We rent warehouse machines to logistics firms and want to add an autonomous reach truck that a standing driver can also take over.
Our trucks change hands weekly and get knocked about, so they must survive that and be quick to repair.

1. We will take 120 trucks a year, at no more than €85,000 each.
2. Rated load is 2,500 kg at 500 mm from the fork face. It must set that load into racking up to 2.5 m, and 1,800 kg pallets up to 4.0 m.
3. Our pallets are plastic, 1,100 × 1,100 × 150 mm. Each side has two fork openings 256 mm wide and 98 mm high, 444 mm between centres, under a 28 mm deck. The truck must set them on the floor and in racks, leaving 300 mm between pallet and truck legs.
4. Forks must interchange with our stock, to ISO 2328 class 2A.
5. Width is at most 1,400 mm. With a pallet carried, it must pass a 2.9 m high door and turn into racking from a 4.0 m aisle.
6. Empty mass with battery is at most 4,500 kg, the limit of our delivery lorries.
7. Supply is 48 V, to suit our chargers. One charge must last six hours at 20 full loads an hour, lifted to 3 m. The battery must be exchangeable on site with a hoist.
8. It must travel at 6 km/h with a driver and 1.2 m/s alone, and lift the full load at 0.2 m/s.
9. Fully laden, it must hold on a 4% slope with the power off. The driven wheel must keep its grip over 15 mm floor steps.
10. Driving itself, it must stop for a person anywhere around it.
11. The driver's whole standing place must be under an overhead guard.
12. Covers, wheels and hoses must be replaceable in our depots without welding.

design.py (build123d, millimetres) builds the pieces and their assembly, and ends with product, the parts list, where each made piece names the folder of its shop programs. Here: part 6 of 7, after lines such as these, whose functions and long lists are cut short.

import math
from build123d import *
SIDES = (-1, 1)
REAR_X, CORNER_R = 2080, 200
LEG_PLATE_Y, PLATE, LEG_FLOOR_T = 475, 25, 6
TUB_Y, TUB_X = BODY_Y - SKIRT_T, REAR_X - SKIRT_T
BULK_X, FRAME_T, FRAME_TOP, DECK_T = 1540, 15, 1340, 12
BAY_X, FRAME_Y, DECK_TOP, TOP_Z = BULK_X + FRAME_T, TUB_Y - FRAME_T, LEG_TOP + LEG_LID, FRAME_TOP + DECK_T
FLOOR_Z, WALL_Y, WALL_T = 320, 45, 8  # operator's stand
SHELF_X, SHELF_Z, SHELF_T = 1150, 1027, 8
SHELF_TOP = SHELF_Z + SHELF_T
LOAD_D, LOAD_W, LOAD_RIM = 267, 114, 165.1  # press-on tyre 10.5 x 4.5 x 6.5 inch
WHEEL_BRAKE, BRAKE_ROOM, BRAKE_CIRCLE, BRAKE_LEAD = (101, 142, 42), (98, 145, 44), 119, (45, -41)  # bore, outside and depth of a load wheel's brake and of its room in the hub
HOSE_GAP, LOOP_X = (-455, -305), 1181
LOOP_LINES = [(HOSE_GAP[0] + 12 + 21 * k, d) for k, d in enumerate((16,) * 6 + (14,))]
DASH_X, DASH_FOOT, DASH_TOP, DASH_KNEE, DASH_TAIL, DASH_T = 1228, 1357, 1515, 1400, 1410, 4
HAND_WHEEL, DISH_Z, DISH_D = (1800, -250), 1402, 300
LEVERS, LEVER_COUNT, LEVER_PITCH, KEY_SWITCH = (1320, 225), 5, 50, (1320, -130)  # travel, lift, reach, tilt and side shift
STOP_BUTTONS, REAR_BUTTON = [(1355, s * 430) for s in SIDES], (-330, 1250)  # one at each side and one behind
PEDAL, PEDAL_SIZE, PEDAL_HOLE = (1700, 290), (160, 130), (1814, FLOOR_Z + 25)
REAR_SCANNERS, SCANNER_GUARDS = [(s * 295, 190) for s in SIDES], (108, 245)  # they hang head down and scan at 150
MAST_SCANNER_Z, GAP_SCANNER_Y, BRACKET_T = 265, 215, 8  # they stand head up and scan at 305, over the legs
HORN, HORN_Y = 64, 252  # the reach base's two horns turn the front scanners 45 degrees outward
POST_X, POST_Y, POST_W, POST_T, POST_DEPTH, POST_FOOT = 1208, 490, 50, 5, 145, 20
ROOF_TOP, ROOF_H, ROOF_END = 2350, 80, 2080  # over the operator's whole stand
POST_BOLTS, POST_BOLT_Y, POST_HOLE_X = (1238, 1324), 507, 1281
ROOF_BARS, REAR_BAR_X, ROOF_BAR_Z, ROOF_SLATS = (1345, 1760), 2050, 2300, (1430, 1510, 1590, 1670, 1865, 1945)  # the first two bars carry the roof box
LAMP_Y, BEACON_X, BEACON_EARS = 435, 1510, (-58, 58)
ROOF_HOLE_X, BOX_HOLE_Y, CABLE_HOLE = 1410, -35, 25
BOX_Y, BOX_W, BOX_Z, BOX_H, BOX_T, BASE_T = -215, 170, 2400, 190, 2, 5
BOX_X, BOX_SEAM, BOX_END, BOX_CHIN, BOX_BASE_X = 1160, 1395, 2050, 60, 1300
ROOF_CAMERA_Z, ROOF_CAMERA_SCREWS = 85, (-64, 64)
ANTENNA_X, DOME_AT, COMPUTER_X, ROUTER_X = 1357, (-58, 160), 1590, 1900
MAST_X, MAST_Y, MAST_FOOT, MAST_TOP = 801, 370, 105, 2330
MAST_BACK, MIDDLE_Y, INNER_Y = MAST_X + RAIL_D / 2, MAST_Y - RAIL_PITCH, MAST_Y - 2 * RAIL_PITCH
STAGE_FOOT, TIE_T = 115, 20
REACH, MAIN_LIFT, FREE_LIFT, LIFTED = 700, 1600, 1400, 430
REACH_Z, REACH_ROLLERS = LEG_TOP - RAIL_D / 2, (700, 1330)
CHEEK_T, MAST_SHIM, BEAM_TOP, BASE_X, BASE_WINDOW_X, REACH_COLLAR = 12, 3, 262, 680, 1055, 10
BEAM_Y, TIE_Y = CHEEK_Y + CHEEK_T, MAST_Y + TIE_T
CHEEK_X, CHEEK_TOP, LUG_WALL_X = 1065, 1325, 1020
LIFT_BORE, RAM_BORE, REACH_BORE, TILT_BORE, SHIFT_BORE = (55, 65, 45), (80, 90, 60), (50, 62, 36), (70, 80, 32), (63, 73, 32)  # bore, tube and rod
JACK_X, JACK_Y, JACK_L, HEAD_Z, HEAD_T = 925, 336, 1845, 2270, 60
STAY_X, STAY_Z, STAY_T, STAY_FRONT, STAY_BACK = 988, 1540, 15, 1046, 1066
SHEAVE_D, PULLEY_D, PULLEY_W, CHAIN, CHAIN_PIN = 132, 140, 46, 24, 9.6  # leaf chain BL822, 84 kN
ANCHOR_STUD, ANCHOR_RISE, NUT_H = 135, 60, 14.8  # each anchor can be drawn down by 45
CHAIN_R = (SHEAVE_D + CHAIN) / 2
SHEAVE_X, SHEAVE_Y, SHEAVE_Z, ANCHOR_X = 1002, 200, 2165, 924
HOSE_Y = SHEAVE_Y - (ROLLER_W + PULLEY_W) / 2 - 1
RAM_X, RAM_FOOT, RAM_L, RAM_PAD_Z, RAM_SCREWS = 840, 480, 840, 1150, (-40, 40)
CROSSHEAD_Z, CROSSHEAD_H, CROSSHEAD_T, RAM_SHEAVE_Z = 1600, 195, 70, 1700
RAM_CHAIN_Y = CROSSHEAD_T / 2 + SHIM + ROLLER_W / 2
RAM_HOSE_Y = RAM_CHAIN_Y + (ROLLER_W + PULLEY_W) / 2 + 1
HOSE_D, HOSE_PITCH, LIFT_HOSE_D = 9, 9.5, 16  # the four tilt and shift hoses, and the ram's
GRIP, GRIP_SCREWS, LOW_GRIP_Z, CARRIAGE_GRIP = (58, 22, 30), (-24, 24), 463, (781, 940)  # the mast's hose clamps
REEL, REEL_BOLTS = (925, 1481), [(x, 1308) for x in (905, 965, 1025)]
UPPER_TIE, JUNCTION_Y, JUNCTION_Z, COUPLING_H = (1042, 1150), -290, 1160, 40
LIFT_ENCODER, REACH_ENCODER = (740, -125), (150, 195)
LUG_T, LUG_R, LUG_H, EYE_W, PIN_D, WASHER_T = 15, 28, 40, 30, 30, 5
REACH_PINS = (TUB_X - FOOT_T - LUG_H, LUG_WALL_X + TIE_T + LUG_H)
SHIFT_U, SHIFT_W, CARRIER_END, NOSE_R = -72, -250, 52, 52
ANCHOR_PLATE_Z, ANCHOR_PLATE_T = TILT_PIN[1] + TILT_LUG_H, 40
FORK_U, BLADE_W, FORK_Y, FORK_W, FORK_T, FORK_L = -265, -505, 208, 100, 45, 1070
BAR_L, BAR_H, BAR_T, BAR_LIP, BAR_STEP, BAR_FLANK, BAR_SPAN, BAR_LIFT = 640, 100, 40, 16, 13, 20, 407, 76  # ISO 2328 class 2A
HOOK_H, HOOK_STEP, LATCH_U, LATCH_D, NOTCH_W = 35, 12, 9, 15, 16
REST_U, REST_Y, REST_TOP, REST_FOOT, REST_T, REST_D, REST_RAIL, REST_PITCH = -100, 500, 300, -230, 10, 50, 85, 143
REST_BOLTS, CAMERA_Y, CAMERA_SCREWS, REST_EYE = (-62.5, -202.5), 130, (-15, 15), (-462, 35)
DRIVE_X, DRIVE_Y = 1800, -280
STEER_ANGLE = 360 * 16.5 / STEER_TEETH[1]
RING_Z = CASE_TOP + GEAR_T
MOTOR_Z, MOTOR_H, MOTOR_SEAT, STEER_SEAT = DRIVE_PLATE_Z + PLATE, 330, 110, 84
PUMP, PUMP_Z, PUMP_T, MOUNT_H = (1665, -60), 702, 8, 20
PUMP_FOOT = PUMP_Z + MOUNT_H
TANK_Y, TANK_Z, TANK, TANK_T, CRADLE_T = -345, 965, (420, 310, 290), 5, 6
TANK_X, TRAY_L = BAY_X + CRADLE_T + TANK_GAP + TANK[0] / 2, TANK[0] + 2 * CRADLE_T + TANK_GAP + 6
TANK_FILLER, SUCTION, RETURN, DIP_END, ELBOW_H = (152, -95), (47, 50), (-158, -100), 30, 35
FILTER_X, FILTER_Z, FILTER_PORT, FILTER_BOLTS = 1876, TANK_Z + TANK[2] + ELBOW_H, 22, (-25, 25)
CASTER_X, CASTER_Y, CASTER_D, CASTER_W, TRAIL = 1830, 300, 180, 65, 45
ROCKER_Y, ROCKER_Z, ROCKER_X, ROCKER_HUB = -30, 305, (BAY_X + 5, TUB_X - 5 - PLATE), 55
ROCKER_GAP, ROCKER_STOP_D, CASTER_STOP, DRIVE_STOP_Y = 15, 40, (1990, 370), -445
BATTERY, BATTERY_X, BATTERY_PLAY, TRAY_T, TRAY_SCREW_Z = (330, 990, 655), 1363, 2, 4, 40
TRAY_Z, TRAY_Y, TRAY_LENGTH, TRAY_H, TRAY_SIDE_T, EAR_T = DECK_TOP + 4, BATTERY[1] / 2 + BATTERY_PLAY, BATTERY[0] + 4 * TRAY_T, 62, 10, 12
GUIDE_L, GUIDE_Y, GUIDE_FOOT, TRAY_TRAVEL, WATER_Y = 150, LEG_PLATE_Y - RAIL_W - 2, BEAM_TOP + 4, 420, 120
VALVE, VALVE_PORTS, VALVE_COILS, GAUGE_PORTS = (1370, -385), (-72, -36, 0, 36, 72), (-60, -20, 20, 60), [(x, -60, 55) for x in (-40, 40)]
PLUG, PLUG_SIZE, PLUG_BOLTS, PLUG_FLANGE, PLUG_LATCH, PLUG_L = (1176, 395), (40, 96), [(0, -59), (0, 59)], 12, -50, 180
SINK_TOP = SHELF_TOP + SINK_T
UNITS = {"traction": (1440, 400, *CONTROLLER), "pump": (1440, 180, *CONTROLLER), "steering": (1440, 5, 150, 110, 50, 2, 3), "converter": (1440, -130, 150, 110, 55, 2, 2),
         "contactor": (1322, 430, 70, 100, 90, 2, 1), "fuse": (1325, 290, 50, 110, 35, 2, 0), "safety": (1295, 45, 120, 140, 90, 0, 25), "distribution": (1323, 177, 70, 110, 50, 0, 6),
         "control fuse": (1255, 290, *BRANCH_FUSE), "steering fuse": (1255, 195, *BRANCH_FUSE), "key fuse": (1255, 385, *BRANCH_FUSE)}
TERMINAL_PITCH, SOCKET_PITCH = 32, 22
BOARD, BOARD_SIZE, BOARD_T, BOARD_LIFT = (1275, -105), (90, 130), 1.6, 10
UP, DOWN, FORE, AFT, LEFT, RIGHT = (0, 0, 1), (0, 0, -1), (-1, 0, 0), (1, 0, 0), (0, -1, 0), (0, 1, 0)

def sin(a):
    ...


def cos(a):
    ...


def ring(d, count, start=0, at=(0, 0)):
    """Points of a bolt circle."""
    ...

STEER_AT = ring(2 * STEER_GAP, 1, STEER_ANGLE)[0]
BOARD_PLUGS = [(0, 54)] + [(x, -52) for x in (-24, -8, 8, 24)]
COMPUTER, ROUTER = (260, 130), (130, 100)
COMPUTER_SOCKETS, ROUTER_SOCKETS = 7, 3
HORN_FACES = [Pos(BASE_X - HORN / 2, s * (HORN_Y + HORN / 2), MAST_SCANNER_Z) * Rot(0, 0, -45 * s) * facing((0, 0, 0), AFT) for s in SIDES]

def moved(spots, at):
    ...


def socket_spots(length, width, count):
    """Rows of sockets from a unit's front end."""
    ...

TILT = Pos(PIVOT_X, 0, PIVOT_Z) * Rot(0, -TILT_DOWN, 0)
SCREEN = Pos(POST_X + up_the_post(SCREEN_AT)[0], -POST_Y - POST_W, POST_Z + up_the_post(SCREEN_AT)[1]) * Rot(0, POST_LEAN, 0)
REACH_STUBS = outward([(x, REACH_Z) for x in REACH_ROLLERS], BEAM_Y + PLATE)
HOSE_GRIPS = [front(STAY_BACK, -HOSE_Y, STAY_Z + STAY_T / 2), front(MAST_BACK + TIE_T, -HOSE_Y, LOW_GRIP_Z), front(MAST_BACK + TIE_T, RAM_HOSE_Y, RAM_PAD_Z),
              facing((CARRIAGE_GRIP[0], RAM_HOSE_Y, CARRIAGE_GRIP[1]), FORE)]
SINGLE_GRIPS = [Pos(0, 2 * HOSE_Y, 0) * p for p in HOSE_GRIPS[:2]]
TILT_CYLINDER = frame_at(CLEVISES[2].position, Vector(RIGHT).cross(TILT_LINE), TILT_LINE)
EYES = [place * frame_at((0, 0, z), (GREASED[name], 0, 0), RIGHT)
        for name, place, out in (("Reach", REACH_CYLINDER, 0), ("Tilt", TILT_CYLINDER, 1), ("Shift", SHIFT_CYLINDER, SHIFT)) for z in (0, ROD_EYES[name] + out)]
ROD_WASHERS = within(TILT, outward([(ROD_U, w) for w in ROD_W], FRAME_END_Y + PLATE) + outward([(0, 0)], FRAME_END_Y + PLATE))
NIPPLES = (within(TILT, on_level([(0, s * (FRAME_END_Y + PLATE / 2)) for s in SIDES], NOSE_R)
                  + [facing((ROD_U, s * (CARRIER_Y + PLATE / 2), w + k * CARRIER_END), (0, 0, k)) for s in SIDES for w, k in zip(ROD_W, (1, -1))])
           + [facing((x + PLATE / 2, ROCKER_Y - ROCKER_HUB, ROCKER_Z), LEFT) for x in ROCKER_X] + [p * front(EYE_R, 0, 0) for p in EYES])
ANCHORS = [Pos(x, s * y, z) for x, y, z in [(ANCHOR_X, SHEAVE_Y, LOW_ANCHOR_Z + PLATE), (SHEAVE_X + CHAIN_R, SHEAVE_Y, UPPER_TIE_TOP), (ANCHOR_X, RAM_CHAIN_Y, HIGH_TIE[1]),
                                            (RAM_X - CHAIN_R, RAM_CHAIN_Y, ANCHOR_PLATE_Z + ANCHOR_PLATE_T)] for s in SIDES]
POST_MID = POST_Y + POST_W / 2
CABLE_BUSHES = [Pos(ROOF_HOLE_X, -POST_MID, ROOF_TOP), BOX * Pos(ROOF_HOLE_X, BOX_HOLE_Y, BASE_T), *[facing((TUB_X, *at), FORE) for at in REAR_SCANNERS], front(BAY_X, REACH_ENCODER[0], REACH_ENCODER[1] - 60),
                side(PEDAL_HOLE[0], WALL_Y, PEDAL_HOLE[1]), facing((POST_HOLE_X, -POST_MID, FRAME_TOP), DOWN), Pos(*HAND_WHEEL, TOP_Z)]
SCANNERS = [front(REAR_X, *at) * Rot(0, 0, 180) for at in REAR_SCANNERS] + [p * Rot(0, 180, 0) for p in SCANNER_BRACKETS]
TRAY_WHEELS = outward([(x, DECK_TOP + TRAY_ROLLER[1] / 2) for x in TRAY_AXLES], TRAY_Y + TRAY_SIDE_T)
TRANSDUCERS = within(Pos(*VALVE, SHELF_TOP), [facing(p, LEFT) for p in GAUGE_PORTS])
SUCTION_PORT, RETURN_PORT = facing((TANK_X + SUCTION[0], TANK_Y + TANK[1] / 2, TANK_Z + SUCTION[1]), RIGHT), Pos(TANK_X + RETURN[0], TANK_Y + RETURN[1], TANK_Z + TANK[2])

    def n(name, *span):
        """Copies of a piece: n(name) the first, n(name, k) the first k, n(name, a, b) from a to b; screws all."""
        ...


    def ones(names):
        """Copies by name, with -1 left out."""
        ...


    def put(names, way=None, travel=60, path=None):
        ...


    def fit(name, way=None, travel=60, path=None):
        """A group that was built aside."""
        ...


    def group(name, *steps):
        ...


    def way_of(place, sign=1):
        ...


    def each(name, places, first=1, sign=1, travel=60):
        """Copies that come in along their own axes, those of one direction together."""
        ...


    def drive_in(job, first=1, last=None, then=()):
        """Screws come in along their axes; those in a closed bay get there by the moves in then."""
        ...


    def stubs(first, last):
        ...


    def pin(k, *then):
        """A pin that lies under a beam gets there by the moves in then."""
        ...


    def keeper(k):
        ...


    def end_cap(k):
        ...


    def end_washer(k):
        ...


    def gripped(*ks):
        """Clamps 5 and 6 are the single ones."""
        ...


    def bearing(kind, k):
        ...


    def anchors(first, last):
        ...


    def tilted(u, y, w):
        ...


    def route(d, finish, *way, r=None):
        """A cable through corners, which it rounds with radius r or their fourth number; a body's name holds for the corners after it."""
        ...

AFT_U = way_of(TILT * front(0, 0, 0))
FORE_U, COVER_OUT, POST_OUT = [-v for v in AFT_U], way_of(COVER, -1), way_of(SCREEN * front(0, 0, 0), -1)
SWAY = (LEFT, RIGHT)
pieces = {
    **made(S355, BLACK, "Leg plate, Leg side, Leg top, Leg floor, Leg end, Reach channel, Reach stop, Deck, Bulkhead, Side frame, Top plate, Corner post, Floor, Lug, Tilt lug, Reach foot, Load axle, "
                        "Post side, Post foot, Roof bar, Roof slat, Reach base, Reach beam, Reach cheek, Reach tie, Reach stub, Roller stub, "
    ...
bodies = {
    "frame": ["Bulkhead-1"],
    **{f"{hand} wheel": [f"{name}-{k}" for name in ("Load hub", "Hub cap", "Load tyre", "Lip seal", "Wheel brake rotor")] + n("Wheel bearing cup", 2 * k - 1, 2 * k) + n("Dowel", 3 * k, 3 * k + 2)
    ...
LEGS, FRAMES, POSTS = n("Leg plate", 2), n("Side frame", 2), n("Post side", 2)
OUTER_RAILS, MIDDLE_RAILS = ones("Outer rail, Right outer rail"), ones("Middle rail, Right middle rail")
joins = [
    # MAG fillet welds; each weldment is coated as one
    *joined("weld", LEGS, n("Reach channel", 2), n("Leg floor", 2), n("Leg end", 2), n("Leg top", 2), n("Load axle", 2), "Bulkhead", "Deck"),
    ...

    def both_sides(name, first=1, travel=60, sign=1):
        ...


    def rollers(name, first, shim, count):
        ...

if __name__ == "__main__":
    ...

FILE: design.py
    def nipples(first, last):
        return each("Grease nipple", NIPPLES[first - 1:last], first, travel=8)

    def cylinder_eyes(axis, k):
        """A cylinder with the bushes and nipples of its eyes k and k + 1."""
        return group(f"{axis.lower()} eyes", put(f"{axis} barrel, {axis} rod"), each("Eye bush", EYES[k - 1:k + 1], k, travel=EYE_W + 2), nipples(k + 8, k + 9))

    def grips(*ks):
        places = HOSE_GRIPS + SINGLE_GRIPS
        return [step for k in ks for step in put(gripped(k)[:1], way_of(places[k - 1]), 20) + drive_in("Hose grip screw", 2 * k - 1, 2 * k)]

    def mast_sheave(k):
        return (put(f"Shim-{12 + k}", AFT, 90) + put(f"Hose pulley-{k}", AFT, 150) + put(f"Sheave-{k}", AFT, 150) + put(f"Sheave pin-{k}", SWAY[k - 1], 200) + end_washer(6 + k))

    def mast_shims(k):
        return put(f"Mast shim-{k}, Mast shim-{k + 2}", path=[[-72, 0, 0], [0, (2 * k - 3) * 300, 0]])

    def scanner(k, way, travel):
        return (group(f"scanner {k}", put(f"Scanner bracket-{k}"), each("Safety scanner", SCANNERS[k + 1:k + 2], k + 2), drive_in("Front scanner screw", 2 * k - 1, 2 * k))
                + fit(f"scanner {k}", way, travel) + drive_in("Scanner bracket screw", 2 * k - 1, 2 * k))

    def leg(k):
        out, inward = SWAY[k - 1], SWAY[2 - k]
        return group(f"leg {k}", put(f"Leg plate-{k}"), put(f"Load axle-{k}", out), put(f"Reach channel-{k}", inward), put(f"Leg end-{k}", out), put(f"Leg floor-{k}", out),
                     put(f"Leg side-{k}", out), put(f"Leg top-{k}", UP), put(f"Leg nose-{k}", FORE), put(f"Tray stop-{k}", UP))

    def load_wheel(k):
        out, inward = SWAY[k - 1], SWAY[2 - k]
        return (put(f"Wheel brake-{k}, Wheel brake rotor-{k}", out, 140) + drive_in("Wheel brake screw", 6 * k - 5, 6 * k)
                + group(f"load wheel {k}", put(f"Load hub-{k}"), put(n("Dowel", 3 * k, 3 * k + 2), inward), put(f"Load tyre-{k}", out, 120), put(bearing("Wheel", 2 * k - 1), inward), put(f"Lip seal-{k}", inward),
                        put(f"Cone spacer-{k}", out, 80), put(bearing("Wheel", 2 * k), out))
                + fit(f"load wheel {k}", out, 140) + end_washer(k) + put(f"Hub cap-{k}", out))

    def side_cover(name, k):
        return (group(name.lower(), put(name), put(n("Panel boss", 4 * k - 3, 4 * k), SWAY[2 - k], 20))
                + fit(name.lower(), path=[[0, (2 * k - 3) * 20, 0], [0, 0, 1100]]) + drive_in("Panel screw", 4 * k - 3, 4 * k - 2, [[-150, 0, 0]]) + drive_in("Panel screw", 4 * k - 1, 4 * k, [[0, (3 - 2 * k) * 220, 0], [400, 0, 0]]))

    def fork(k):
        return put(f"Fork-{k}", path=[[0, (2 * k - 3) * (BAR_L / 2 + 44 - FORK_Y), 0], [200 * v for v in FORE_U]])

    order = [
        # chassis
        *put("Bulkhead"), *leg(1), *fit("leg 1", FORE), *leg(2), *fit("leg 2", FORE), *put("Caster stop-2", AFT), *put("Deck", UP),
        *group("skirt", put("Skirt"), put(n("Scanner guard", 4), AFT), put(n("Cover tab", 2), UP)), *fit("skirt", AFT, 950),
        *both_sides("Sponson"), *put(n("Sponson top", 2), UP), *group("floor", put("Floor"), put("Caster stop", DOWN)), *fit("floor", UP, 100), *put(FRAMES, UP, 100), *put("Partition, Corner post", UP, 100),
        *group("shelf", put("Shelf"), put(n("Battery keeper", 2), DOWN)), *fit("shelf", FORE, 400),
        *put("Cover bar", FORE), *put("Top plate", UP), *put(n("Dash post", 3) + n("Wheel post", 2), UP),

        *each("Cable bush", CABLE_BUSHES[2:], 3, travel=12), *put("Back pad", LEFT), *drive_in("Pad screw"), *side_cover("Left panel", 1), *side_cover("Right panel", 2), *load_wheel(1), *load_wheel(2),
        *put(n("Safety scanner", 2), AFT, 130), *drive_in("Scanner screw"), *put("Wire encoder", FORE), *drive_in("Reach encoder screw"),
        # rear axle: drive unit and caster go onto the rocker, which is raised into the chassis
        *group("rocker", put("Drive plate"), put(n("Rocker plate", 2), DOWN), put("Caster arm", DOWN), put("Bush-7", FORE, 30), put("Bush-8", AFT, 30), nipples(7, 8),
               group("caster", group("caster fork", put("Caster plate"), put("Caster blade", DOWN)), fit("caster fork"), put("Swivel inner ring, Swivel outer ring", UP), drive_in("Caster plate screw"),
                     put("Caster axle", LEFT, 110), both_sides("Caster wheel", travel=70), end_washer(3), end_washer(4)),
               fit("caster", DOWN), drive_in("Caster arm screw"),
               group("drive unit", put("Gear case"), put(bearing("Wheel", 5), LEFT), put("Lip seal-3", LEFT), put("Cone spacer-3", RIGHT, 160), put(bearing("Wheel", 6), RIGHT, 130),
                     put("Wheel shaft", LEFT, 200),
                     group("bevel shaft", put("Bevel pinion"), put("Pinion shim", UP, 150), put(bearing("Bevel", 1), UP, 150), put("Inner spacer", UP, 130), put("Outer spacer", UP, 130), put(bearing("Bevel", 2), UP, 70)),
                     fit("bevel shaft", UP, 220), put("Bearing retainer", UP, 80), drive_in("Retainer screw"), put("Spur wheel", UP, 80), end_cap(7),
                     put("Shim-21", RIGHT, 110), put("Crown wheel", RIGHT, 110), end_washer(5), put("Case gasket", RIGHT), put("Case cover", RIGHT), drive_in("Case cover screw"), put("Drain washer", RIGHT, 5), drive_in("Drain plug"),
                     # The lid and its ring screws go on with anaerobic flange sealant, which is not drawn
                     put("Filler plug", RIGHT, 15), put(n("Dowel", 2), UP, 15), put("Steering gear", UP), drive_in("Case bolt"), drive_in("Rim screw"), put("Case breather", UP, 10),
                     put("Slewing inner ring, Slewing outer ring", UP), drive_in("Ring screw", 1, 8),
                     group("drive wheel", put("Drive hub"), put("Drive tyre", LEFT, 150)), fit("drive wheel", LEFT, 120), drive_in("Wheel bolt")),
               fit("drive unit", DOWN, 520), drive_in("Ring screw", 9, 16)),
        *fit("rocker", DOWN, 560), *put("Rocker shaft", AFT, 545), *put("Rocker cap", AFT, 15), *drive_in("Rocker screw"),
        *group("reach cylinder", put("Reach foot"), put(n("Lug", 2), FORE), keeper(1), cylinder_eyes("Reach", 1), fit("reach eyes", FORE), pin(1)), *fit("reach cylinder", FORE, 1000), *drive_in("Reach foot bolt"),
        *group("pump", put("Pump bracket"), put(n("Pump mount", 4), UP, 15), put("Pump unit", UP, 140), drive_in("Pump screw")), *fit("pump", AFT, 550), *drive_in("Pump bracket screw"),
        *group("traction motor", put("Traction stator, Traction rotor"), put("Motor key", RIGHT, 10), group("motor pinion", put("Motor pinion"), put("Input bearing inner, Input bearing outer", UP, 20)),
               fit("motor pinion", DOWN, 80), end_cap(8), put("Brake key", RIGHT, 10), put("Brake, Brake disc", UP), drive_in("Brake screw"), end_cap(10)),
        *fit("traction motor", path=[[0, 0, 170], [450, 0, 0]]), *drive_in("Motor screw", then=[[0, 0, 450], [450, 0, 0]]),
        *group("steering motor", put("Steering motor, Steering shaft"), put("Steering key", (-cos(STEER_ANGLE), -sin(STEER_ANGLE), 0), 10), put("Steering pinion", DOWN, 35), end_cap(9)),
        *fit("steering motor", path=[[0, 0, 125], [200, 0, 0]]), *drive_in("Steering screw", then=[[0, 0, 420], [200, 0, 0]]),
        # hydraulics and electrics
        *group("tank", put("Tank"), put("Breather", UP, 85), put("Tank fitting", UP, TANK[2]), put("Suction fitting", RIGHT),
               group("tank tray", put("Tank tray"), put(n("Weld nut", 4), AFT, 10), put(n("Tank lip", 2), UP)),
               fit("tank tray", DOWN, 370), put("Tank strap", UP, 350), drive_in("Strap screw")),
        *fit("tank", AFT, 560), *drive_in("Tank screw", then=[[-430, 0, 0]]), *put("Return filter", AFT, 260), *drive_in("Filter screw"),
        *group("valve", put("Valve block"), put(n("Pressure transducer", 2), LEFT, 15)), *fit("valve", FORE, 350), *drive_in("Valve screw"), *put("Hose clamp", UP, 30), *drive_in("Clamp screw"),
        *group("electrics", put("Cooling plate"), put(n("Motor controller", 2) + ones("Steering controller, Converter, Contactor, Main fuse, Key fuse, Safety controller, Distribution box") + n("Branch fuse", 2) + n("Board spacer", 4), UP),
               drive_in("Unit screw", 1, 22), put("Valve board", UP), drive_in("Board screw")),
        *fit("electrics", FORE, 400), *drive_in("Cooling plate screw"), *put("Battery socket", FORE), *drive_in("Plug screw"),
        *put("Floor mat", UP, 30), *put("Pedal", UP), *drive_in("Unit screw", 23, 24),
        *group("dash", put("Dash"), put("Stop button, Stop button-2, Key switch", UP), put(n("Operator nut", 3), DOWN)), *fit("dash", UP, 200),
        *put("Lever bank", UP), *put("Wheel sensor, Hand wheel", UP), *drive_in("Dash screw"), *put("Dash washer", UP, 5), *drive_in("Dash corner screw"),
        # guard and roof box
        *group("guard", put(POSTS), put(n("Roof bar", 3) + n("Roof slat", 6), UP, 100), both_sides("Post front"), both_sides("Post back"), both_sides("Post side", 3), put(n("Post foot", 2), DOWN),
               put(n("Box foot", 2), UP), put(n("Weld nut", 5, 6), DOWN, 10), put(n("Lamp", 2) + n("Lamp lens", 2), DOWN), drive_in("Lamp screw"), put("Beacon, Cable bush", UP, 15), drive_in("Beacon screw"),
               group("screen", put("Screen bracket"), put("Screen", RIGHT), drive_in("Screen screw", 1, 2)), fit("screen", POST_OUT, 200), drive_in("Screen screw", 3, 4),
               put("Box base", UP), drive_in("Box screw"), put("Cable bush-2", UP, 15), put("Computer, Router", UP), drive_in("Computer screw"),
               group("box nose", put("Box nose"), both_sides("Nose cheek"), put("Roof camera", AFT), drive_in("Hood screw", 9, 10), put("Box port", FORE, 12), put("Antenna", UP, 20), put("Antenna nut", DOWN, 20)), fit("box nose", UP),
               group("box hood", put("Box hood"), both_sides("Box side"), put("Radio dome", AFT, 20), put("Antenna nut-2", FORE, 20)), fit("box hood", UP, 120), drive_in("Hood screw", 1, 8)),
        *fit("guard", UP, 200), *drive_in("Guard bolt", then=[[0, 0, -80], [-250, 0, 0]]),
        *group("front cover", put("Front cover"), both_sides("Cover cheek")), *fit("front cover", FORE, 100), *put(n("Cover knob", 2), COVER_OUT, 20), *drive_in("Front cover screw"),
        *group("rear cover", put("Rear cover"), put("Stop button-3", AFT), put("Operator nut-4", FORE)), *fit("rear cover", AFT, 250), *drive_in("Rear cover screw"),
        *group("battery", put("Battery tray"), both_sides("Tray side"), put(n("Tray ear", 2) + n("Tray guide", 2) + ["Tray handle-1"], FORE), each("Tray axle", TRAY_WHEELS, travel=12),
               each("Tray roller", TRAY_WHEELS, travel=15), put("Battery", UP, 70)),
        *fit("battery", path=[[1 - TRAY_TRAVEL, 0, 0], [0, 0, 2400]]), *drive_in("Tray screw"), *put("Battery plug", DOWN, 35),
        # reach carriage
        *group("reach carriage", put("Reach base"), put(n("Reach cheek", 2), UP), put(n("Reach tie", 2), AFT, 200), both_sides("Reach beam"), put(n("Lug", 3, 4), AFT), keeper(2),
               each("Reach stub", REACH_STUBS, travel=PLATE + 4), rollers("Roller", 1, 17, 4), put("Main anchor bar-2", AFT), put("Junction block", AFT), drive_in("Junction screw"), anchors(3, 4), scanner(3, UP, 60)),
        *fit("reach carriage", FORE, 1600), *pin(2, [0, 0, 120], [-300, 0, 0]), *both_sides("Reach stop", sign=-1), *drive_in("Stop screw"),
        # mast
        *group("mast", put(OUTER_RAILS), stubs(1, 2), put("Top tie", AFT, 200), put("Stay tie", AFT, 100), rollers("Head roller", 1, 1, 2),
               group("middle mast", put(MIDDLE_RAILS), both_sides("Rail lip"), stubs(3, 6), put(n("Middle tie", 2), AFT), put("Mast head", AFT), put(n("Sheave plate", 2) + n("Sheave hanger", 2), DOWN),
                     rollers("Roller", 5, 3, 2), rollers("Head roller", 3, 5, 2),
                     group("inner mast", put(n("Inner rail", 2)), both_sides("Rail lip", 3), stubs(7, 8), put("Low tie, High tie", AFT), put("Inner cap", UP), put("Main anchor bar, Ram anchor bar", AFT),
                           put("Ram foot", FORE), put("Ram gusset", FORE), rollers("Roller", 7, 7, 2), put("Ram barrel, Ram rod", path=[[0, 0, 25], [-200, 0, 0]]), drive_in("Ram screw"), anchors(5, 6),
                           group("crosshead", put("Crosshead pin"), *[put(name, LEFT, 200) for name in ones("Hose pulley-3, Sheave-4, Shim-16, Crosshead, Shim-15, Sheave-3")], end_washer(6)),
                           fit("crosshead", UP, 35), put("Chain hood", UP, 250), drive_in("Chain hood screw"), anchors(1, 2), grips(2, 3, 6)),
                     fit("inner mast", DOWN, 2300)),
               fit("middle mast", DOWN, 2300), mast_sheave(1), mast_sheave(2), grips(1, 5),
               put(n("Lift barrel", 2) + n("Lift rod", 2), DOWN, 2300), drive_in("Head bolt"), put(n("Stay screw", 2), UP, 45),
               group("carriage", put(n("Cross beam", 2)), both_sides("Roller plate", travel=300), put("Anchor plate", DOWN, 130), put(n("Tilt lug", 2), DOWN), keeper(3), put(n("Pivot arm", 2), FORE),
                     put("Left guard, Right guard", FORE), put("Grip bracket", LEFT), stubs(9, 12), rollers("Roller", 9, 9, 4), cylinder_eyes("Tilt", 3), fit("tilt eyes", DOWN), pin(3), anchors(7, 8), grips(4)),
               fit("carriage", DOWN, 1150)),
        *fit("mast", path=[[0, 0, 25], [-900, 0, 0]]), *mast_shims(1), *mast_shims(2), *drive_in("Mast bolt"), *put("Wire encoder-2", FORE, 900), *drive_in("Lift encoder screw"),
        *group("reel", put("Reel bracket"), put("Cable reel", LEFT), drive_in("Reel screw")), *fit("reel", LEFT), *drive_in("Reel bracket screw"),
        *scanner(1, FORE, 900), *scanner(2, FORE, 900),
        # tilt frame, side shifter and forks
        *group("tilt frame", put("Tilt beam, Top beam"), both_sides("Tilt plate"), put(n("Lug", 5, 6), AFT_U), put(n("Lug", 7, 8), RIGHT), keeper(4), keeper(5), put(n("Rest arm", 2), LEFT), put(n("Rest arm", 3, 4), RIGHT),
               both_sides("Bush", sign=-1, travel=30), nipples(1, 2),
               group("shifter", put(n("Fork bar", 2)), put("Left carrier, Right carrier", AFT_U), put(n("Lug", 9, 10), LEFT), keeper(6), put(n("Bush", 3, 4), LEFT), put(n("Bush", 5, 6), RIGHT), nipples(3, 6)),
               fit("shifter", FORE_U, 150), cylinder_eyes("Shift", 5), fit("shift eyes", AFT_U, 120), *[pin(k, [120 * v for v in AFT_U]) for k in (5, 6)],
               put(n("Guide rod", 2, 3), LEFT, 820), each("Rod washer", ROD_WASHERS[:4], travel=8), drive_in("End screw", 9, 12)),
        *fit("tilt frame", FORE, 200), *put(n("Arm shim", 2), UP, 100), *put("Guide rod", LEFT, 820), *each("Rod washer", ROD_WASHERS[4:], 5, travel=8), *drive_in("End screw", 13, 14), *drive_in("Shaft set screw"), *pin(4),
        *group("backrest", put("Rest hoop"), put("Rest rail", FORE_U), put(n("Rest bar", 6), FORE_U), put("Pallet camera", AFT_U), drive_in("Camera screw"), put("Cable eye", way_of(TILT), 15)),
        *fit("backrest", FORE_U, 200), *drive_in("Backrest bolt"),
        *fork(1), *fork(2), *put(n("Fork latch", 2), way_of(TILT), HOOK_H), *drive_in("Fork stop screw"), *put("Pallet", FORE_U, 1100),
    ]

    # Supply rails
    #   48 V, 400 Ah battery: 640 A connector, 400 A main fuse and 600 A line contactor, then the traction and pump controllers (450 A each), all on 120 mm2, which bears 450 A for good.
    #     Lifting while speeding up draws 610 A; the controllers hold the sum to 400 A after 10 s. Through a 30 A fuse the steering controller, on 6 mm2.
    #   48 V key feed, 10 A on 1.5 mm2: from ahead of the contactor through the key fuse and the key switch to the key input of each of the three controllers. Each charges its own
    #     DC link from it, and keeps it charged while the contactor is out; the safety controller closes the contactor only when all three report their links within 5 V of the battery.
    #   24 V, 20 A: isolated converter, fed through a 30 A fuse behind the main fuse and enabled by the key switch. It feeds the distribution box, whose outlets are fused for their leads:
    #     safety controller with three brakes, contactor coil, rear scanners and valve board 10 A on 1.5 mm2, twice; roof box, lamps and screen 7.5 A on 0.75 mm2 or more; beacon 2 A;
    #     mast, reel and the mast's scanners 3 A on 0.5 mm2, passed on in the safety controller to the mast's cable. The distribution box carries no signal.
    # Drivers and inputs; each lead has a keyed socket of its own
    #   Traction motor: traction controller, three phases and an encoder lead. Pump motor: pump controller, likewise. Steering motor and its absolute encoder: steering controller, one hybrid cable.
    #   Motor brake, both load wheel brakes, contactor coil: safety controller outputs. Three stop buttons, mode switch, pedal, five scanners: safety controller inputs; any of them drops contactor,
    #     brakes and the valve board's supply.
    #   The mast's hybrid cable runs from the safety controller through the reach loop to the junction block: 24 V, two safety channels for each of three scanners, CAN and Ethernet.
    #   The computer's CAN and Ethernet lead runs from the safety controller's gateway up the left post; by it the computer commands travel and hydraulics, and sees the pallet camera.
    #   The two rear scanners guard travel body first and the tail's swing. The two at the mast's foot look over the legs, forward and along both flanks. Their fields meet 270 outside each
    #     side panel (460 reached out); whoever crosses them stops the truck until he has crossed them again or it is reset. The fifth watches the gap behind the mast, and stops the reach.
    #   Speed limits, held by the safety controller from the steering encoder, both wire encoders and the load's weight. 0.3 m/s: reach more than 50 out, or forks above 500, or the wheel
    #     steered over 10 degrees, or driverless travel forks first. Otherwise 1.5 m/s driverless, and 1.95 m/s by hand. The computer's inertial unit bars the reach on a slope over 2%.
    #   With the load wheels' 3.0 kN the laden truck brakes at 0.14 g or more drawn in. Reached out it brakes at 0.055 g or more, stops from 0.3 m/s within 85 without tipping, and holds on 5%.
    #   Two pressure transducers on the lift line weigh the load: safety controller, one on each channel; with the two wire encoders it stops lift and reach at the capacity stated under tools.
    #   Eight valve coils: valve board. Five levers (travel, lift, reach, tilt, side shift), hand wheel, both wire encoders: CAN, at the safety controller.
    #   Pallet camera with its tilt reading, and the shift sensor: reel, junction block, the mast's cable. Router, roof camera, screen, lamps: computer. Beacon: its own outlet. There is no fan.
    HOSE, LEAD, RED, STEEL = "black rubber", "dark grey rubber", "red rubber", "blackened steel"
    LOOP_Z, MAST_LOOP_X, CROSSING_X = 415, 1083, 1114
    WINDOW_Z, DOWN_Y, CELL_TOP, POWER = 1215, 22, TRAY_Z + TRAY_T + BATTERY[2] - 34, 19

    def port(column, row):
        return VALVE[0] + VALVE_PORTS[column], VALVE[1] + 25 * row, SHELF_TOP + 125

    def terminal(unit, k):
        x, y, length, _, height, count, _ = UNITS[unit]
        return x + length / 2 - 20, y + (k - (count - 1) / 2) * TERMINAL_PITCH, SINK_TOP + height + 14

    def socket(unit, k=0):
        x, y, length, width, height, _, count = UNITS[unit]
        return *moved(socket_spots(length, width, count), (x, y))[k], SINK_TOP + height + 10

    def high(p, z):
        return p[0], p[1], z

    def bridge(d, finish, a, b, z, *by):
        """A lead that rises from one terminal and comes down on another."""
        return route(d, finish, "frame", a, high(a, z), *by, high(b, z), b)

    def over(x, y, z, r=CHAIN_R):
        """Up behind a pulley at x, z, and down before it."""
        return [(x + s * r, y, z + r, r) for s in (1, -1)]

    def held(place, y, way):
        """Straight through a hose clamp, upward or with way -1 downward."""
        x, _, z = (place * Pos(0, 0, GRIP[2] / 2)).position
        return [(x, y, z + s * way * (GRIP[1] / 2 + 6)) for s in SIDES]

    def reach_loop(finish, k, *start):
        """The loop that hangs between body and mast, and gives the reach its slack."""
        (y, d), mast_y = LOOP_LINES[k], JUNCTION_Y + 21 * (k - 3)
        return route(d, finish, "frame", *start, (1215, y, start[-1][2]), (LOOP_X, y, 1090), (LOOP_X, y, LOOP_Z + 6 * k), "outer mast", (MAST_LOOP_X, mast_y, LOOP_Z + 6 * k), (MAST_LOOP_X, mast_y, JUNCTION_Z - 30 - COUPLING_H), r=49)

    def junction(k):
        return MAST_LOOP_X, JUNCTION_Y + 21 * (k - 3), JUNCTION_Z + 30

    def aft(d, finish, start, z, y, *end):
        """From the shelf through the bulkhead's window into the drive bay."""
        return route(d, finish, "frame", start, high(start, z), (max(start[0], 1450), y, z), (end[0][0], y, z), *end)

    def safety(k):
        return socket("safety", k)

    def outlet(k):
        return socket("distribution", k)

    def to_dash(start, y, spot, z, d=6, finish=LEAD):
        return route(d, finish, "frame", start, high(start, 1322), (1415, y, 1322), (1415, y, 1385), high(spot, 1385), high(spot, z))

    def in_box(x, y, z):
        return x, BOX_Y + y, BOX_Z + z

    def computer(k):
        return in_box(*moved(socket_spots(*COMPUTER, COMPUTER_SOCKETS), (COMPUTER_X, 0))[k], BASE_T + 90)

    def router(k):
        return in_box(*moved(socket_spots(*ROUTER, ROUTER_SOCKETS), (ROUTER_X, 0))[k], BASE_T + 55)

    def from_box(k, *end):
        hole = in_box(ROOF_HOLE_X + 7.5 * cos(120 * k), BOX_HOLE_Y + 7.5 * sin(120 * k), 0)
        return route(5, LEAD, "frame", computer(k + 1), high(computer(k + 1), BOX_Z + 120), high(hole, BOX_Z + 120), high(hole, ROOF_TOP + 12), *end)

    def ram_hose_y(k):
        return RAM_HOSE_Y + HOSE_PITCH * (k - 1.5)

    def mast_hose(k, *end):
        """A tilt or shift hose: from the stay tie over the left mast pulley to the low tie, across it, and from the high tie over the ram to the carriage."""
        y, z, r = -HOSE_Y - HOSE_PITCH * (k - 1.5), 1340 + 10 * k, (PULLEY_D + HOSE_D) / 2
        x, turn, bend = MAST_BACK + TIE_T + GRIP[2] / 2, LOW_GRIP_Z - 50 - HOSE_PITCH * k, 30 + HOSE_PITCH * k
        start = junction(5 - k)
        return route(HOSE_D, HOSE, "outer mast", start, high(start, z), (CROSSING_X, -SHEAVE_Y - 12, z + 45), (CROSSING_X, y, z + 85), *held(HOSE_GRIPS[0], y, 1),
                     "middle mast", *over(SHEAVE_X, y, SHEAVE_Z, r), "inner mast", held(HOSE_GRIPS[1], y, -1)[0], (x, y, turn, bend), (x, ram_hose_y(k), turn, bend), held(HOSE_GRIPS[2], ram_hose_y(k), 1)[1],
                     "ram", *over(RAM_X, ram_hose_y(k), RAM_SHEAVE_Z, r), "carriage", *held(HOSE_GRIPS[3], ram_hose_y(k), -1), *end)

    def wheel_brake_lead(k, s):
        """From the drive bay through the bulkhead, and forward under a reach channel."""
        (x, z), (y, hole) = (BRAKE_LEAD[0], LOAD_D / 2 + BRAKE_LEAD[1]), (REACH_ENCODER[0] + 6 * s, REACH_ENCODER[1] - 64)
        return aft(5, LEAD, safety(k), 1165 + 3 * s, 8, (1786 + 3 * s, 8, 700), (1786 + 3 * s, DOWN_Y + 12, 600), (1786 + 3 * s, DOWN_Y + 12, 250), (1700, y - 45, hole), (1600, y, hole),
                   (BULK_X - 18, y, hole), (BULK_X - 8, y + 60 * s, z + 8), (BULK_X - 8, s * (LEG_PLATE_Y - 4), z + 8), (x + 60, s * (LEG_PLATE_Y - 4), z + 8), (x, s * (LEG_PLATE_Y - 22), z),
                   (x, s * (LEG_PLATE_Y + PLATE), z))

    def to_mast_foot(d, k, *end):
        """From the junction block down behind the mast, and forward over the reach base."""
        x, y, z = MAST_LOOP_X - 14, -60 + 10 * k, JUNCTION_Z - 14 + 14 * k
        return route(d, LEAD, "outer mast", (x, JUNCTION_Y + 77, z), (x, y, z), (1060, y, 300), (1008, y, 280), (1008, y, MAST_FOOT + 4), *end)

    def eye_of(k):
        return tuple((ANCHORS[k] * Pos(0, 0, ANCHOR_RISE + 60)).position)

    def tilt_port(s):
        return tuple((TILT_CYLINDER * Pos(0, TILT_BORE[0] / 2 + 16, s)).position)

    GLAND, PUMP_PORTS = (JACK_X + 39, MAST_FOOT + JACK_L - 30), [(PUMP[0] + 54, PUMP[1] + s * 20, PUMP_FOOT - 75) for s in SIDES]
    REACH_PORTS, FILTER_Y, MOTOR_TOP = (REACH_PINS[0] - 48, REACH_PINS[0] - REACH - 75), WALL_Y - 108, MOTOR_Z + MOTOR_H
    SUCTION_X, PLUG_POLES = TANK_X + SUCTION[0], [(PLUG[0], PLUG[1] + s * 22) for s in SIDES]
    RAM_FRONT, BOARD_TOP = CARRIAGE_GRIP[0] - GRIP[2] / 2, SINK_TOP + BOARD_LIFT + BOARD_T + 12
    STEER_TOP, POST_WAY = (DRIVE_X + STEER_AT[0], DRIVE_Y + STEER_AT[1], MOTOR_Z + 300), [(POST_HOLE_X, -POST_MID, 1290), (POST_HOLE_X, -POST_MID, 1600), (1352, -POST_MID, 2260)]
    cables = [
        # Leaf chains BL822, 15.6 kN each at the rated load; they are drawn round
        *[route(CHAIN, STEEL, "outer mast", eye_of(2 + k), "middle mast", *over(SHEAVE_X, s * SHEAVE_Y, SHEAVE_Z), "inner mast", eye_of(k)) for k, s in enumerate(SIDES)],
        *[route(CHAIN, STEEL, "inner mast", eye_of(4 + k), "ram", *over(RAM_X, s * RAM_CHAIN_Y, RAM_SHEAVE_Z), "carriage", eye_of(6 + k)) for k, s in enumerate(SIDES)],
        # hoses: suction, pressure, return through the filter, reach, the six of the loop, main lift, free lift, tilt, shift
        route(34, HOSE, "frame", (SUCTION_X, -168, TANK_Z + SUCTION[1]), (SUCTION_X, -58, TANK_Z + SUCTION[1]), (SUCTION_X, *PUMP_PORTS[0][1:]), PUMP_PORTS[0], r=102),
        aft(16, HOSE, port(4, -1), 1250, -80, (1785, -80, 1150), (1785, PUMP_PORTS[1][1], 1000), (1785, *PUMP_PORTS[1][1:]), PUMP_PORTS[1]),
        route(18, HOSE, "frame", port(4, 1), high(port(4, 1), 1225), (port(4, 1)[0], -128, 1225), (BAY_X + 60, -128, 1225), (FILTER_X - FILTER_PORT, -128, FILTER_Z), (FILTER_X - FILTER_PORT, FILTER_Y, FILTER_Z)),
        route(26, HOSE, "frame", (FILTER_X + FILTER_PORT, FILTER_Y, FILTER_Z), (FILTER_X + FILTER_PORT, TANK_Y + RETURN[1], FILTER_Z), tuple((RETURN_PORT * Pos(36, 0, ELBOW_H)).position)),
        aft(12, HOSE, port(3, -1), 1290, DOWN_Y, (1785, DOWN_Y, 262), (1850, 85, REACH_Z), (REACH_PORTS[0], 85, REACH_Z), (REACH_PORTS[0], 41, REACH_Z)),
        aft(12, HOSE, port(3, 1), 1275, DOWN_Y, (1770, DOWN_Y, 262), (1700, 55, REACH_Z), (1400, 55, REACH_Z), (1320, 85, REACH_Z), (REACH_PORTS[1], 85, REACH_Z), (REACH_PORTS[1], 41, REACH_Z)),
        *[reach_loop(HOSE, k, port(k // 2, SIDES[k % 2]), high(port(k // 2, SIDES[k % 2]), 1212 + 18 * (k // 2))) for k in range(6)],
        *[route(16, HOSE, "outer mast", (MAST_LOOP_X, JUNCTION_Y + 77, JUNCTION_Z + 12 * s), (MAST_LOOP_X, -110 + 15 * s, JUNCTION_Z + 12 * s), (1075, -110 + 15 * s, 420), (1008, s * JACK_Y, 330), (1008, s * JACK_Y, MAST_FOOT + 90),
                (JACK_X + 43, s * JACK_Y, MAST_FOOT + 60)) for s in SIDES],
        route(LIFT_HOSE_D, HOSE, "outer mast", junction(1), high(junction(1), 1290), (CROSSING_X + 16, -SHEAVE_Y, 1335), (CROSSING_X + 6, HOSE_Y, 1335), (STAY_BACK + GRIP[2] / 2, HOSE_Y, 1480),
              held(SINGLE_GRIPS[0], HOSE_Y, 1)[1], "middle mast", *over(SHEAVE_X, HOSE_Y, SHEAVE_Z), "inner mast", held(SINGLE_GRIPS[1], HOSE_Y, -1)[0], (MAST_BACK + TIE_T + GRIP[2] / 2, HOSE_Y, 392, 49),
              (RAM_X - 25, 122, 392, 49), (RAM_X, 122, RAM_FOOT + 20, 49), (RAM_X, 56, RAM_FOOT + 20)),
        *[mast_hose(k, (RAM_FRONT, ram_hose_y(k), 712 + 14 * k), (x, 125, 712 + 14 * k), "tilt barrel", (x, 125, tilt_port(s)[2]), tilt_port(s)) for k, (s, x) in enumerate(((48, 680), (143, 617)))],
        *[mast_hose(k, (RAM_FRONT, ram_hose_y(k), 860 + 10 * k), (610, ram_hose_y(k), 860 + 10 * k), "tilt frame", tilted(10, y + 40, SHIFT_W + 41), tilted(SHIFT_U + 50, y, SHIFT_W + 41),
                    tilted(SHIFT_U + 10, y, SHIFT_W + 41)) for k, y in ((2, -287), (3, -110))],
        # leak oil from the heads of both lift cylinders
        route(9, HOSE, "outer mast", junction(0), high(junction(0), STAY_Z + 15), (985, -MAST_Y - 8, 1640), (980, -MAST_Y - 25, 1780), (1003, -JACK_Y, GLAND[1]), (GLAND[0], -JACK_Y, GLAND[1])),
        route(9, HOSE, "outer mast", (MAST_LOOP_X + 14, *junction(0)[1:]), (MAST_LOOP_X + 14, junction(0)[1], STAY_Z + 21), (STAY_FRONT + 8, -290, STAY_Z + 21), (STAY_FRONT + 8, JACK_Y, STAY_Z + 21), (1025, JACK_Y, GLAND[1]), (GLAND[0], JACK_Y, GLAND[1])),
        # 48 V; the leads to the motors on the rocker hang free over their last 400, for its swing
        *[route(POWER, finish, "frame", (BATTERY_X + 106, s * 423.5, CELL_TOP), (BATTERY_X + 106, s * 423.5, SHELF_Z - 42), (PLUG[0] + 150, y - 2 * r, SHELF_Z - 42), (PLUG[0], y - 2 * r, SHELF_Z - 42),
                (PLUG[0], y - 2 * r, SHELF_TOP - PLUG_L - r, r), (PLUG[0], y, SHELF_TOP - PLUG_L - r, r), (PLUG[0], y, SHELF_TOP - PLUG_L))
          for s, (_, y), r, finish in zip((1, -1), PLUG_POLES, (60, 104), (RED, HOSE))],
        bridge(POWER, RED, high(PLUG_POLES[0], SHELF_TOP + PLUG_FLANGE), terminal("fuse", 1), 1160),
        route(POWER, HOSE, "frame", high(PLUG_POLES[1], SHELF_TOP + PLUG_FLANGE), high(PLUG_POLES[1], 1110), (1240, 400, 1250), high(terminal("traction", 0), 1250), terminal("traction", 0)),
        bridge(POWER, RED, terminal("fuse", 0), terminal("contactor", 0), 1215), bridge(POWER, RED, terminal("contactor", 1), terminal("traction", 1), 1215),
        *[bridge(POWER, finish, terminal("traction", k), terminal("pump", k), 1190, (1440 - 10 * k, 226 + 32 * k, 1215 + 25 * k)) for k, finish in enumerate((HOSE, RED))],
        bridge(6, RED, terminal("contactor", 1), terminal("steering fuse", 1), 1190), bridge(6, RED, terminal("steering fuse", 0), terminal("steering", 1), 1160), bridge(6, HOSE, terminal("pump", 0), terminal("steering", 0), 1155),
        bridge(5, RED, terminal("fuse", 0), terminal("control fuse", 1), 1125), bridge(5, RED, terminal("control fuse", 0), terminal("converter", 1), 1168), bridge(5, HOSE, terminal("steering", 0), terminal("converter", 0), 1140),
        bridge(4, RED, terminal("control fuse", 0), terminal("key fuse", 0), 1135), to_dash(terminal("key fuse", 1), -45, moved([KEY_SWITCH], (0, 5))[0], DASH_TOP - 45, 4, RED),
        *[to_dash(socket(unit, 2), -80 - 10 * k, moved([KEY_SWITCH], ring(12, 3, 180)[k])[0], DASH_TOP - 45, 4, RED) for k, unit in enumerate(("traction", "pump", "steering"))],
        *[aft(13, "orange rubber", terminal("traction", k + 2), 1270 + 15 * k, -160, (1765 + 15 * k, -160, 1010), "rocker", (DRIVE_X + 35 * k - 35, DRIVE_Y + 102, MOTOR_TOP + 70), (DRIVE_X + 35 * k - 35, DRIVE_Y + 100, MOTOR_TOP + 22))
          for k in range(3)],
        *[aft(13, "orange rubber", terminal("pump", k + 2), WINDOW_Z + 15 * k, PUMP[1] + 45, (PUMP[0] + 35 * k - 35, PUMP[1] + 45, PUMP_FOOT + 390)) for k in range(3)],
        aft(10, "orange rubber", socket("steering", 0), 1140, -105, (STEER_TOP[0], -105, 1050), "rocker", high(STEER_TOP, STEER_TOP[2] + 60), STEER_TOP),
        # 24 V and signals
        aft(6, LEAD, socket("traction", 0), 1235, -145, (1935, -145, 1000), "rocker", (1935, -165, 850), (1920, -170, 750), (DRIVE_X + 80, DRIVE_Y + 80, 750)),
        aft(6, LEAD, socket("pump", 0), 1170, -60, (PUMP[0], PUMP[1], PUMP_FOOT + 370)),
        aft(6, LEAD, safety(15), 1243, -145, (1950, -145, 965), "rocker", (1950, DRIVE_Y, MOTOR_TOP + 40), (DRIVE_X + 88, DRIVE_Y, MOTOR_TOP + 40)),
        aft(6, LEAD, safety(16), 1180, 8, (1798, 8, 700), (1798, DOWN_Y, 600), (1798, DOWN_Y, 250), (1700, 100, REACH_ENCODER[1] - 60), (1600, REACH_ENCODER[0], REACH_ENCODER[1] - 60),
            (1510, REACH_ENCODER[0], REACH_ENCODER[1] - 60), (1510, REACH_ENCODER[0], REACH_ENCODER[1] - 30)),
        *[aft(6, LEAD, safety(k), z, 8, (1806, 8, 700), (1806, DOWN_Y, 600), (1806, DOWN_Y, 285), (1870, 110, REACH_Z), *way, (2030, *at), (REAR_X, *at)) for k, z, at, way in
          ((20, 1174, REAR_SCANNERS[0], [(2005, 110, 135), (TUB_X - 8, 40, 135), (TUB_X - 8, -200, 135), (2030, -240, REAR_SCANNERS[0][1])]), (17, 1187, REAR_SCANNERS[1], [(2005, 110, REACH_Z)]))],
        wheel_brake_lead(21, -1), wheel_brake_lead(22, 1),
        aft(6, LEAD, safety(18), 1194, 8, (PEDAL_HOLE[0], 8, 700), (PEDAL_HOLE[0], DOWN_Y, 600), (PEDAL_HOLE[0], DOWN_Y, PEDAL_HOLE[1]), (PEDAL_HOLE[0], 100, PEDAL_HOLE[1]),
            (PEDAL[0] - 68, 200, PEDAL_HOLE[1]), (PEDAL[0] - 68, PEDAL[1] - 8, FLOOR_Z + 28)),
        aft(6, LEAD, safety(19), 1303, -120, (*HAND_WHEEL, 1303), (*HAND_WHEEL, DISH_Z)),
        aft(6, LEAD, safety(10), REAR_BUTTON[1], -100, (REAR_X - 66, *REAR_BUTTON), (REAR_X - 45, *REAR_BUTTON)),
        *[bridge(6, LEAD, safety(11 + k), end, 1201 + 7 * k) for k, end in enumerate((socket("steering", 1), socket("pump", 1), socket("traction", 1), socket("contactor")))],
        bridge(8, LEAD, socket("converter", 0), outlet(3), 1180), bridge(8, LEAD, outlet(0), safety(9), 1175), bridge(8, LEAD, outlet(1), safety(4), 1186),
        bridge(8, LEAD, safety(0), (*moved([BOARD_PLUGS[0]], BOARD)[0], BOARD_TOP), 1175),
        *[route(4, LEAD, "frame", (x + s, y, BOARD_TOP), (x + s, y, SHELF_TOP + z), (VALVE[0] + u, -240, SHELF_TOP + z), (VALVE[0] + u, VALVE[1] + 110, SHELF_TOP + 55 + 25 * s / 2.5))
          for (x, y), u in zip(moved(BOARD_PLUGS[1:], BOARD), VALVE_COILS) for s, z in ((-2.5, 55), (2.5, 80))],
        *[route(5, LEAD, "frame", safety(1 + k), high(safety(1 + k), 1305 + 7 * k), (x, y - 76, 1305 + 7 * k), (x, y - 76, z), (x, y - 58, z)) for k, (x, y, z) in enumerate(p.position for p in TRANSDUCERS)],
        to_dash(safety(5), -60, STOP_BUTTONS[0], DASH_TOP - 45), to_dash(safety(6), -30, KEY_SWITCH, DASH_TOP - 45), to_dash(safety(7), 100, LEVERS, DASH_TOP), to_dash(safety(8), 130, STOP_BUTTONS[1], DASH_TOP - 45),
        route(5, LEAD, "frame", socket("converter", 1), high(socket("converter", 1), 1400), high(KEY_SWITCH, 1400), high(KEY_SWITCH, DASH_TOP - 45)),
        bridge(6, LEAD, outlet(4), safety(24), 1168),
        reach_loop(LEAD, 6, safety(23), high(safety(23), 1225), (1340, -200, 1225), (1310, HOSE_GAP[1] - 12, 1200)),
        route(6, LEAD, "outer mast", junction(6), high(junction(6), 1345), (1070, -BEAM_Y - 12, 1400), (REEL[0] + 44, -BEAM_Y - 12, REEL[1] - 10)),
        to_mast_foot(6, 0, (820, LIFT_ENCODER[1], MAST_FOOT + 4), (LIFT_ENCODER[0] + 35, LIFT_ENCODER[1], MAST_FOOT + 7)),
        *[to_mast_foot(5, k, (BASE_X + 12, 10 * k - 60, MAST_FOOT + 4), (BASE_X + 12, s * HORN_Y, MAST_FOOT + 4), *[tuple((face * Pos(0, 0, z)).position) for z in (40, -BRACKET_T)])
          for k, s, face in zip((1, 2), SIDES, HORN_FACES)],

        route(5, LEAD, "outer mast", (MAST_LOOP_X + 18, JUNCTION_Y + 77, JUNCTION_Z - 24), (MAST_LOOP_X + 18, -20, JUNCTION_Z - 24), (1060, -20, 330), (LUG_WALL_X + 8, 60, MAST_SCANNER_Z + 8),
              (LUG_WALL_X + 8, GAP_SCANNER_Y, MAST_SCANNER_Z + 3), (BASE_WINDOW_X + BRACKET_T, GAP_SCANNER_Y, MAST_SCANNER_Z + 3)),
        route(8, LEAD, "outer mast", (REEL[0], -BEAM_Y - 37, REEL[1] + 106), (REEL[0] - 180, -BEAM_Y - 37, REEL[1] + 124), "tilt frame", tilted(REST_U + REST_D + 6, REST_EYE[0], REST_TOP + 16), tilted(REST_U + REST_D + 8, 18 - REST_Y, REST_TOP - 60),
              tilted(REST_U + REST_D - 12, 18 - REST_Y, REST_RAIL), tilted(REST_U + REST_D - 12, CAMERA_Y, REST_RAIL), tilted(REST_U + REST_D - 12, CAMERA_Y, REST_RAIL + 90)),
        route(5, LEAD, "tilt frame", tilted(SHIFT_U + SHIFT_BORE[1] / 2, -215, SHIFT_W), tilted(-15, -215, SHIFT_W), tilted(-15, -215, -170), tilted(-45, -215, -120), tilted(-45, -215, -40), tilted(-54, -215, REST_RAIL), tilted(-54, CAMERA_Y + 10, REST_RAIL),
              tilted(-62, CAMERA_Y + 10, REST_RAIL + 90)),
        route(10, LEAD, "frame", outlet(2), high(outlet(2), 1290), *POST_WAY, (ROOF_HOLE_X, -POST_MID, 2315), (ROOF_HOLE_X, -POST_MID, 2378), in_box(ROOF_HOLE_X, BOX_HOLE_Y, -22), in_box(ROOF_HOLE_X, BOX_HOLE_Y, 135),
              high(computer(0), BOX_Z + 135), computer(0), r=30.5),
        route(5, LEAD, "frame", safety(3), high(safety(3), 1283), *[(x - 7.5, y, z - 7) for x, y, z in POST_WAY], (ROOF_HOLE_X - 7.5, -POST_MID, 2318), (ROOF_HOLE_X - 7.5, -POST_MID, 2378),
              in_box(ROOF_HOLE_X - 7.5, BOX_HOLE_Y, -22), in_box(ROOF_HOLE_X - 7.5, BOX_HOLE_Y, 145), high(computer(6), BOX_Z + 145), computer(6), r=30.5),
        route(5, LEAD, "frame", outlet(5), high(outlet(5), 1280), *[(x + 8, y, z - 10) for x, y, z in POST_WAY], (1400, -POST_MID, 2300), (BEACON_X, -POST_MID, 2300), (BEACON_X, -POST_MID, ROOF_TOP - 12)),
        *[from_box(k, (1395, s * LAMP_Y, ROOF_TOP + 12), (1395, s * LAMP_Y, 2210), (ROOF_BARS[0] - 45, s * LAMP_Y, 2210)) for k, s in enumerate(SIDES)],
        from_box(2, (1385, -POST_Y + 10, ROOF_TOP + 12), (1385, -POST_Y + 10, 2230), tuple((SCREEN * Pos(18, POST_W + 12, 280)).position), tuple((SCREEN * Pos(18, POST_W + 12, 230)).position)),
        bridge(5, LEAD, computer(4), router(1), BOX_Z + 120),
        route(5, LEAD, "frame", computer(5), high(computer(5), BOX_Z + 130), in_box(BOX_X + 200, 20, 130), in_box(BOX_X + 90, 0, ROOF_CAMERA_Z), in_box(BOX_X + BOX_T + 30, 0, ROOF_CAMERA_Z)),
        *[route(4, LEAD, "frame", router(1 + s), high(router(1 + s), BOX_Z + 150), *end) for s, end in
          ((1, (in_box(ANTENNA_X, 0, 150), in_box(ANTENNA_X, 0, BOX_H - 14))), (-1, (in_box(BOX_END - 50, *DOME_AT), in_box(BOX_END - 14, *DOME_AT))))],
        # measuring wires
        route(1, "steel", "frame", (BULK_X - 72, *REACH_ENCODER), "outer mast", (LUG_WALL_X + TIE_T, *REACH_ENCODER)),
        route(1, "steel", "outer mast", (*LIFT_ENCODER, MAST_FOOT + 72), "carriage", (*LIFT_ENCODER, ANCHOR_PLATE_Z)),
    ]

    def annulus(bore, rod=0):
        return math.pi / 4 * (bore ** 2 - rod ** 2)

    def cylinder(joint, name, area, speed):
        """Rated at 170 bar and relieved at 180. Its brake is the oil that the closed valve locks in."""
        return {"joint": joint, "by": [f"{name} barrel-1", f"{name} rod-1"], "rated": round(17 * area, -2), "peak": round(18 * area, -2), "speed": speed, "brake": True}

    STEER_AXIS, CASTER_AXLE = (DRIVE_X, DRIVE_Y, RING_Z), (CASTER_X + TRAIL, CASTER_Y, CASTER_D / 2)
    ROCKER_SWING = round(math.degrees(ROCKER_GAP / (CASTER_STOP[1] + ROCKER_STOP_D / 2 - ROCKER_Y)), 2)
    product = {
        "name": "autonomous stand-on reach truck, 2.5 t",
        "yearly": 120,
        "pieces": pieces,
        "bodies": bodies,
        "joins": joins,
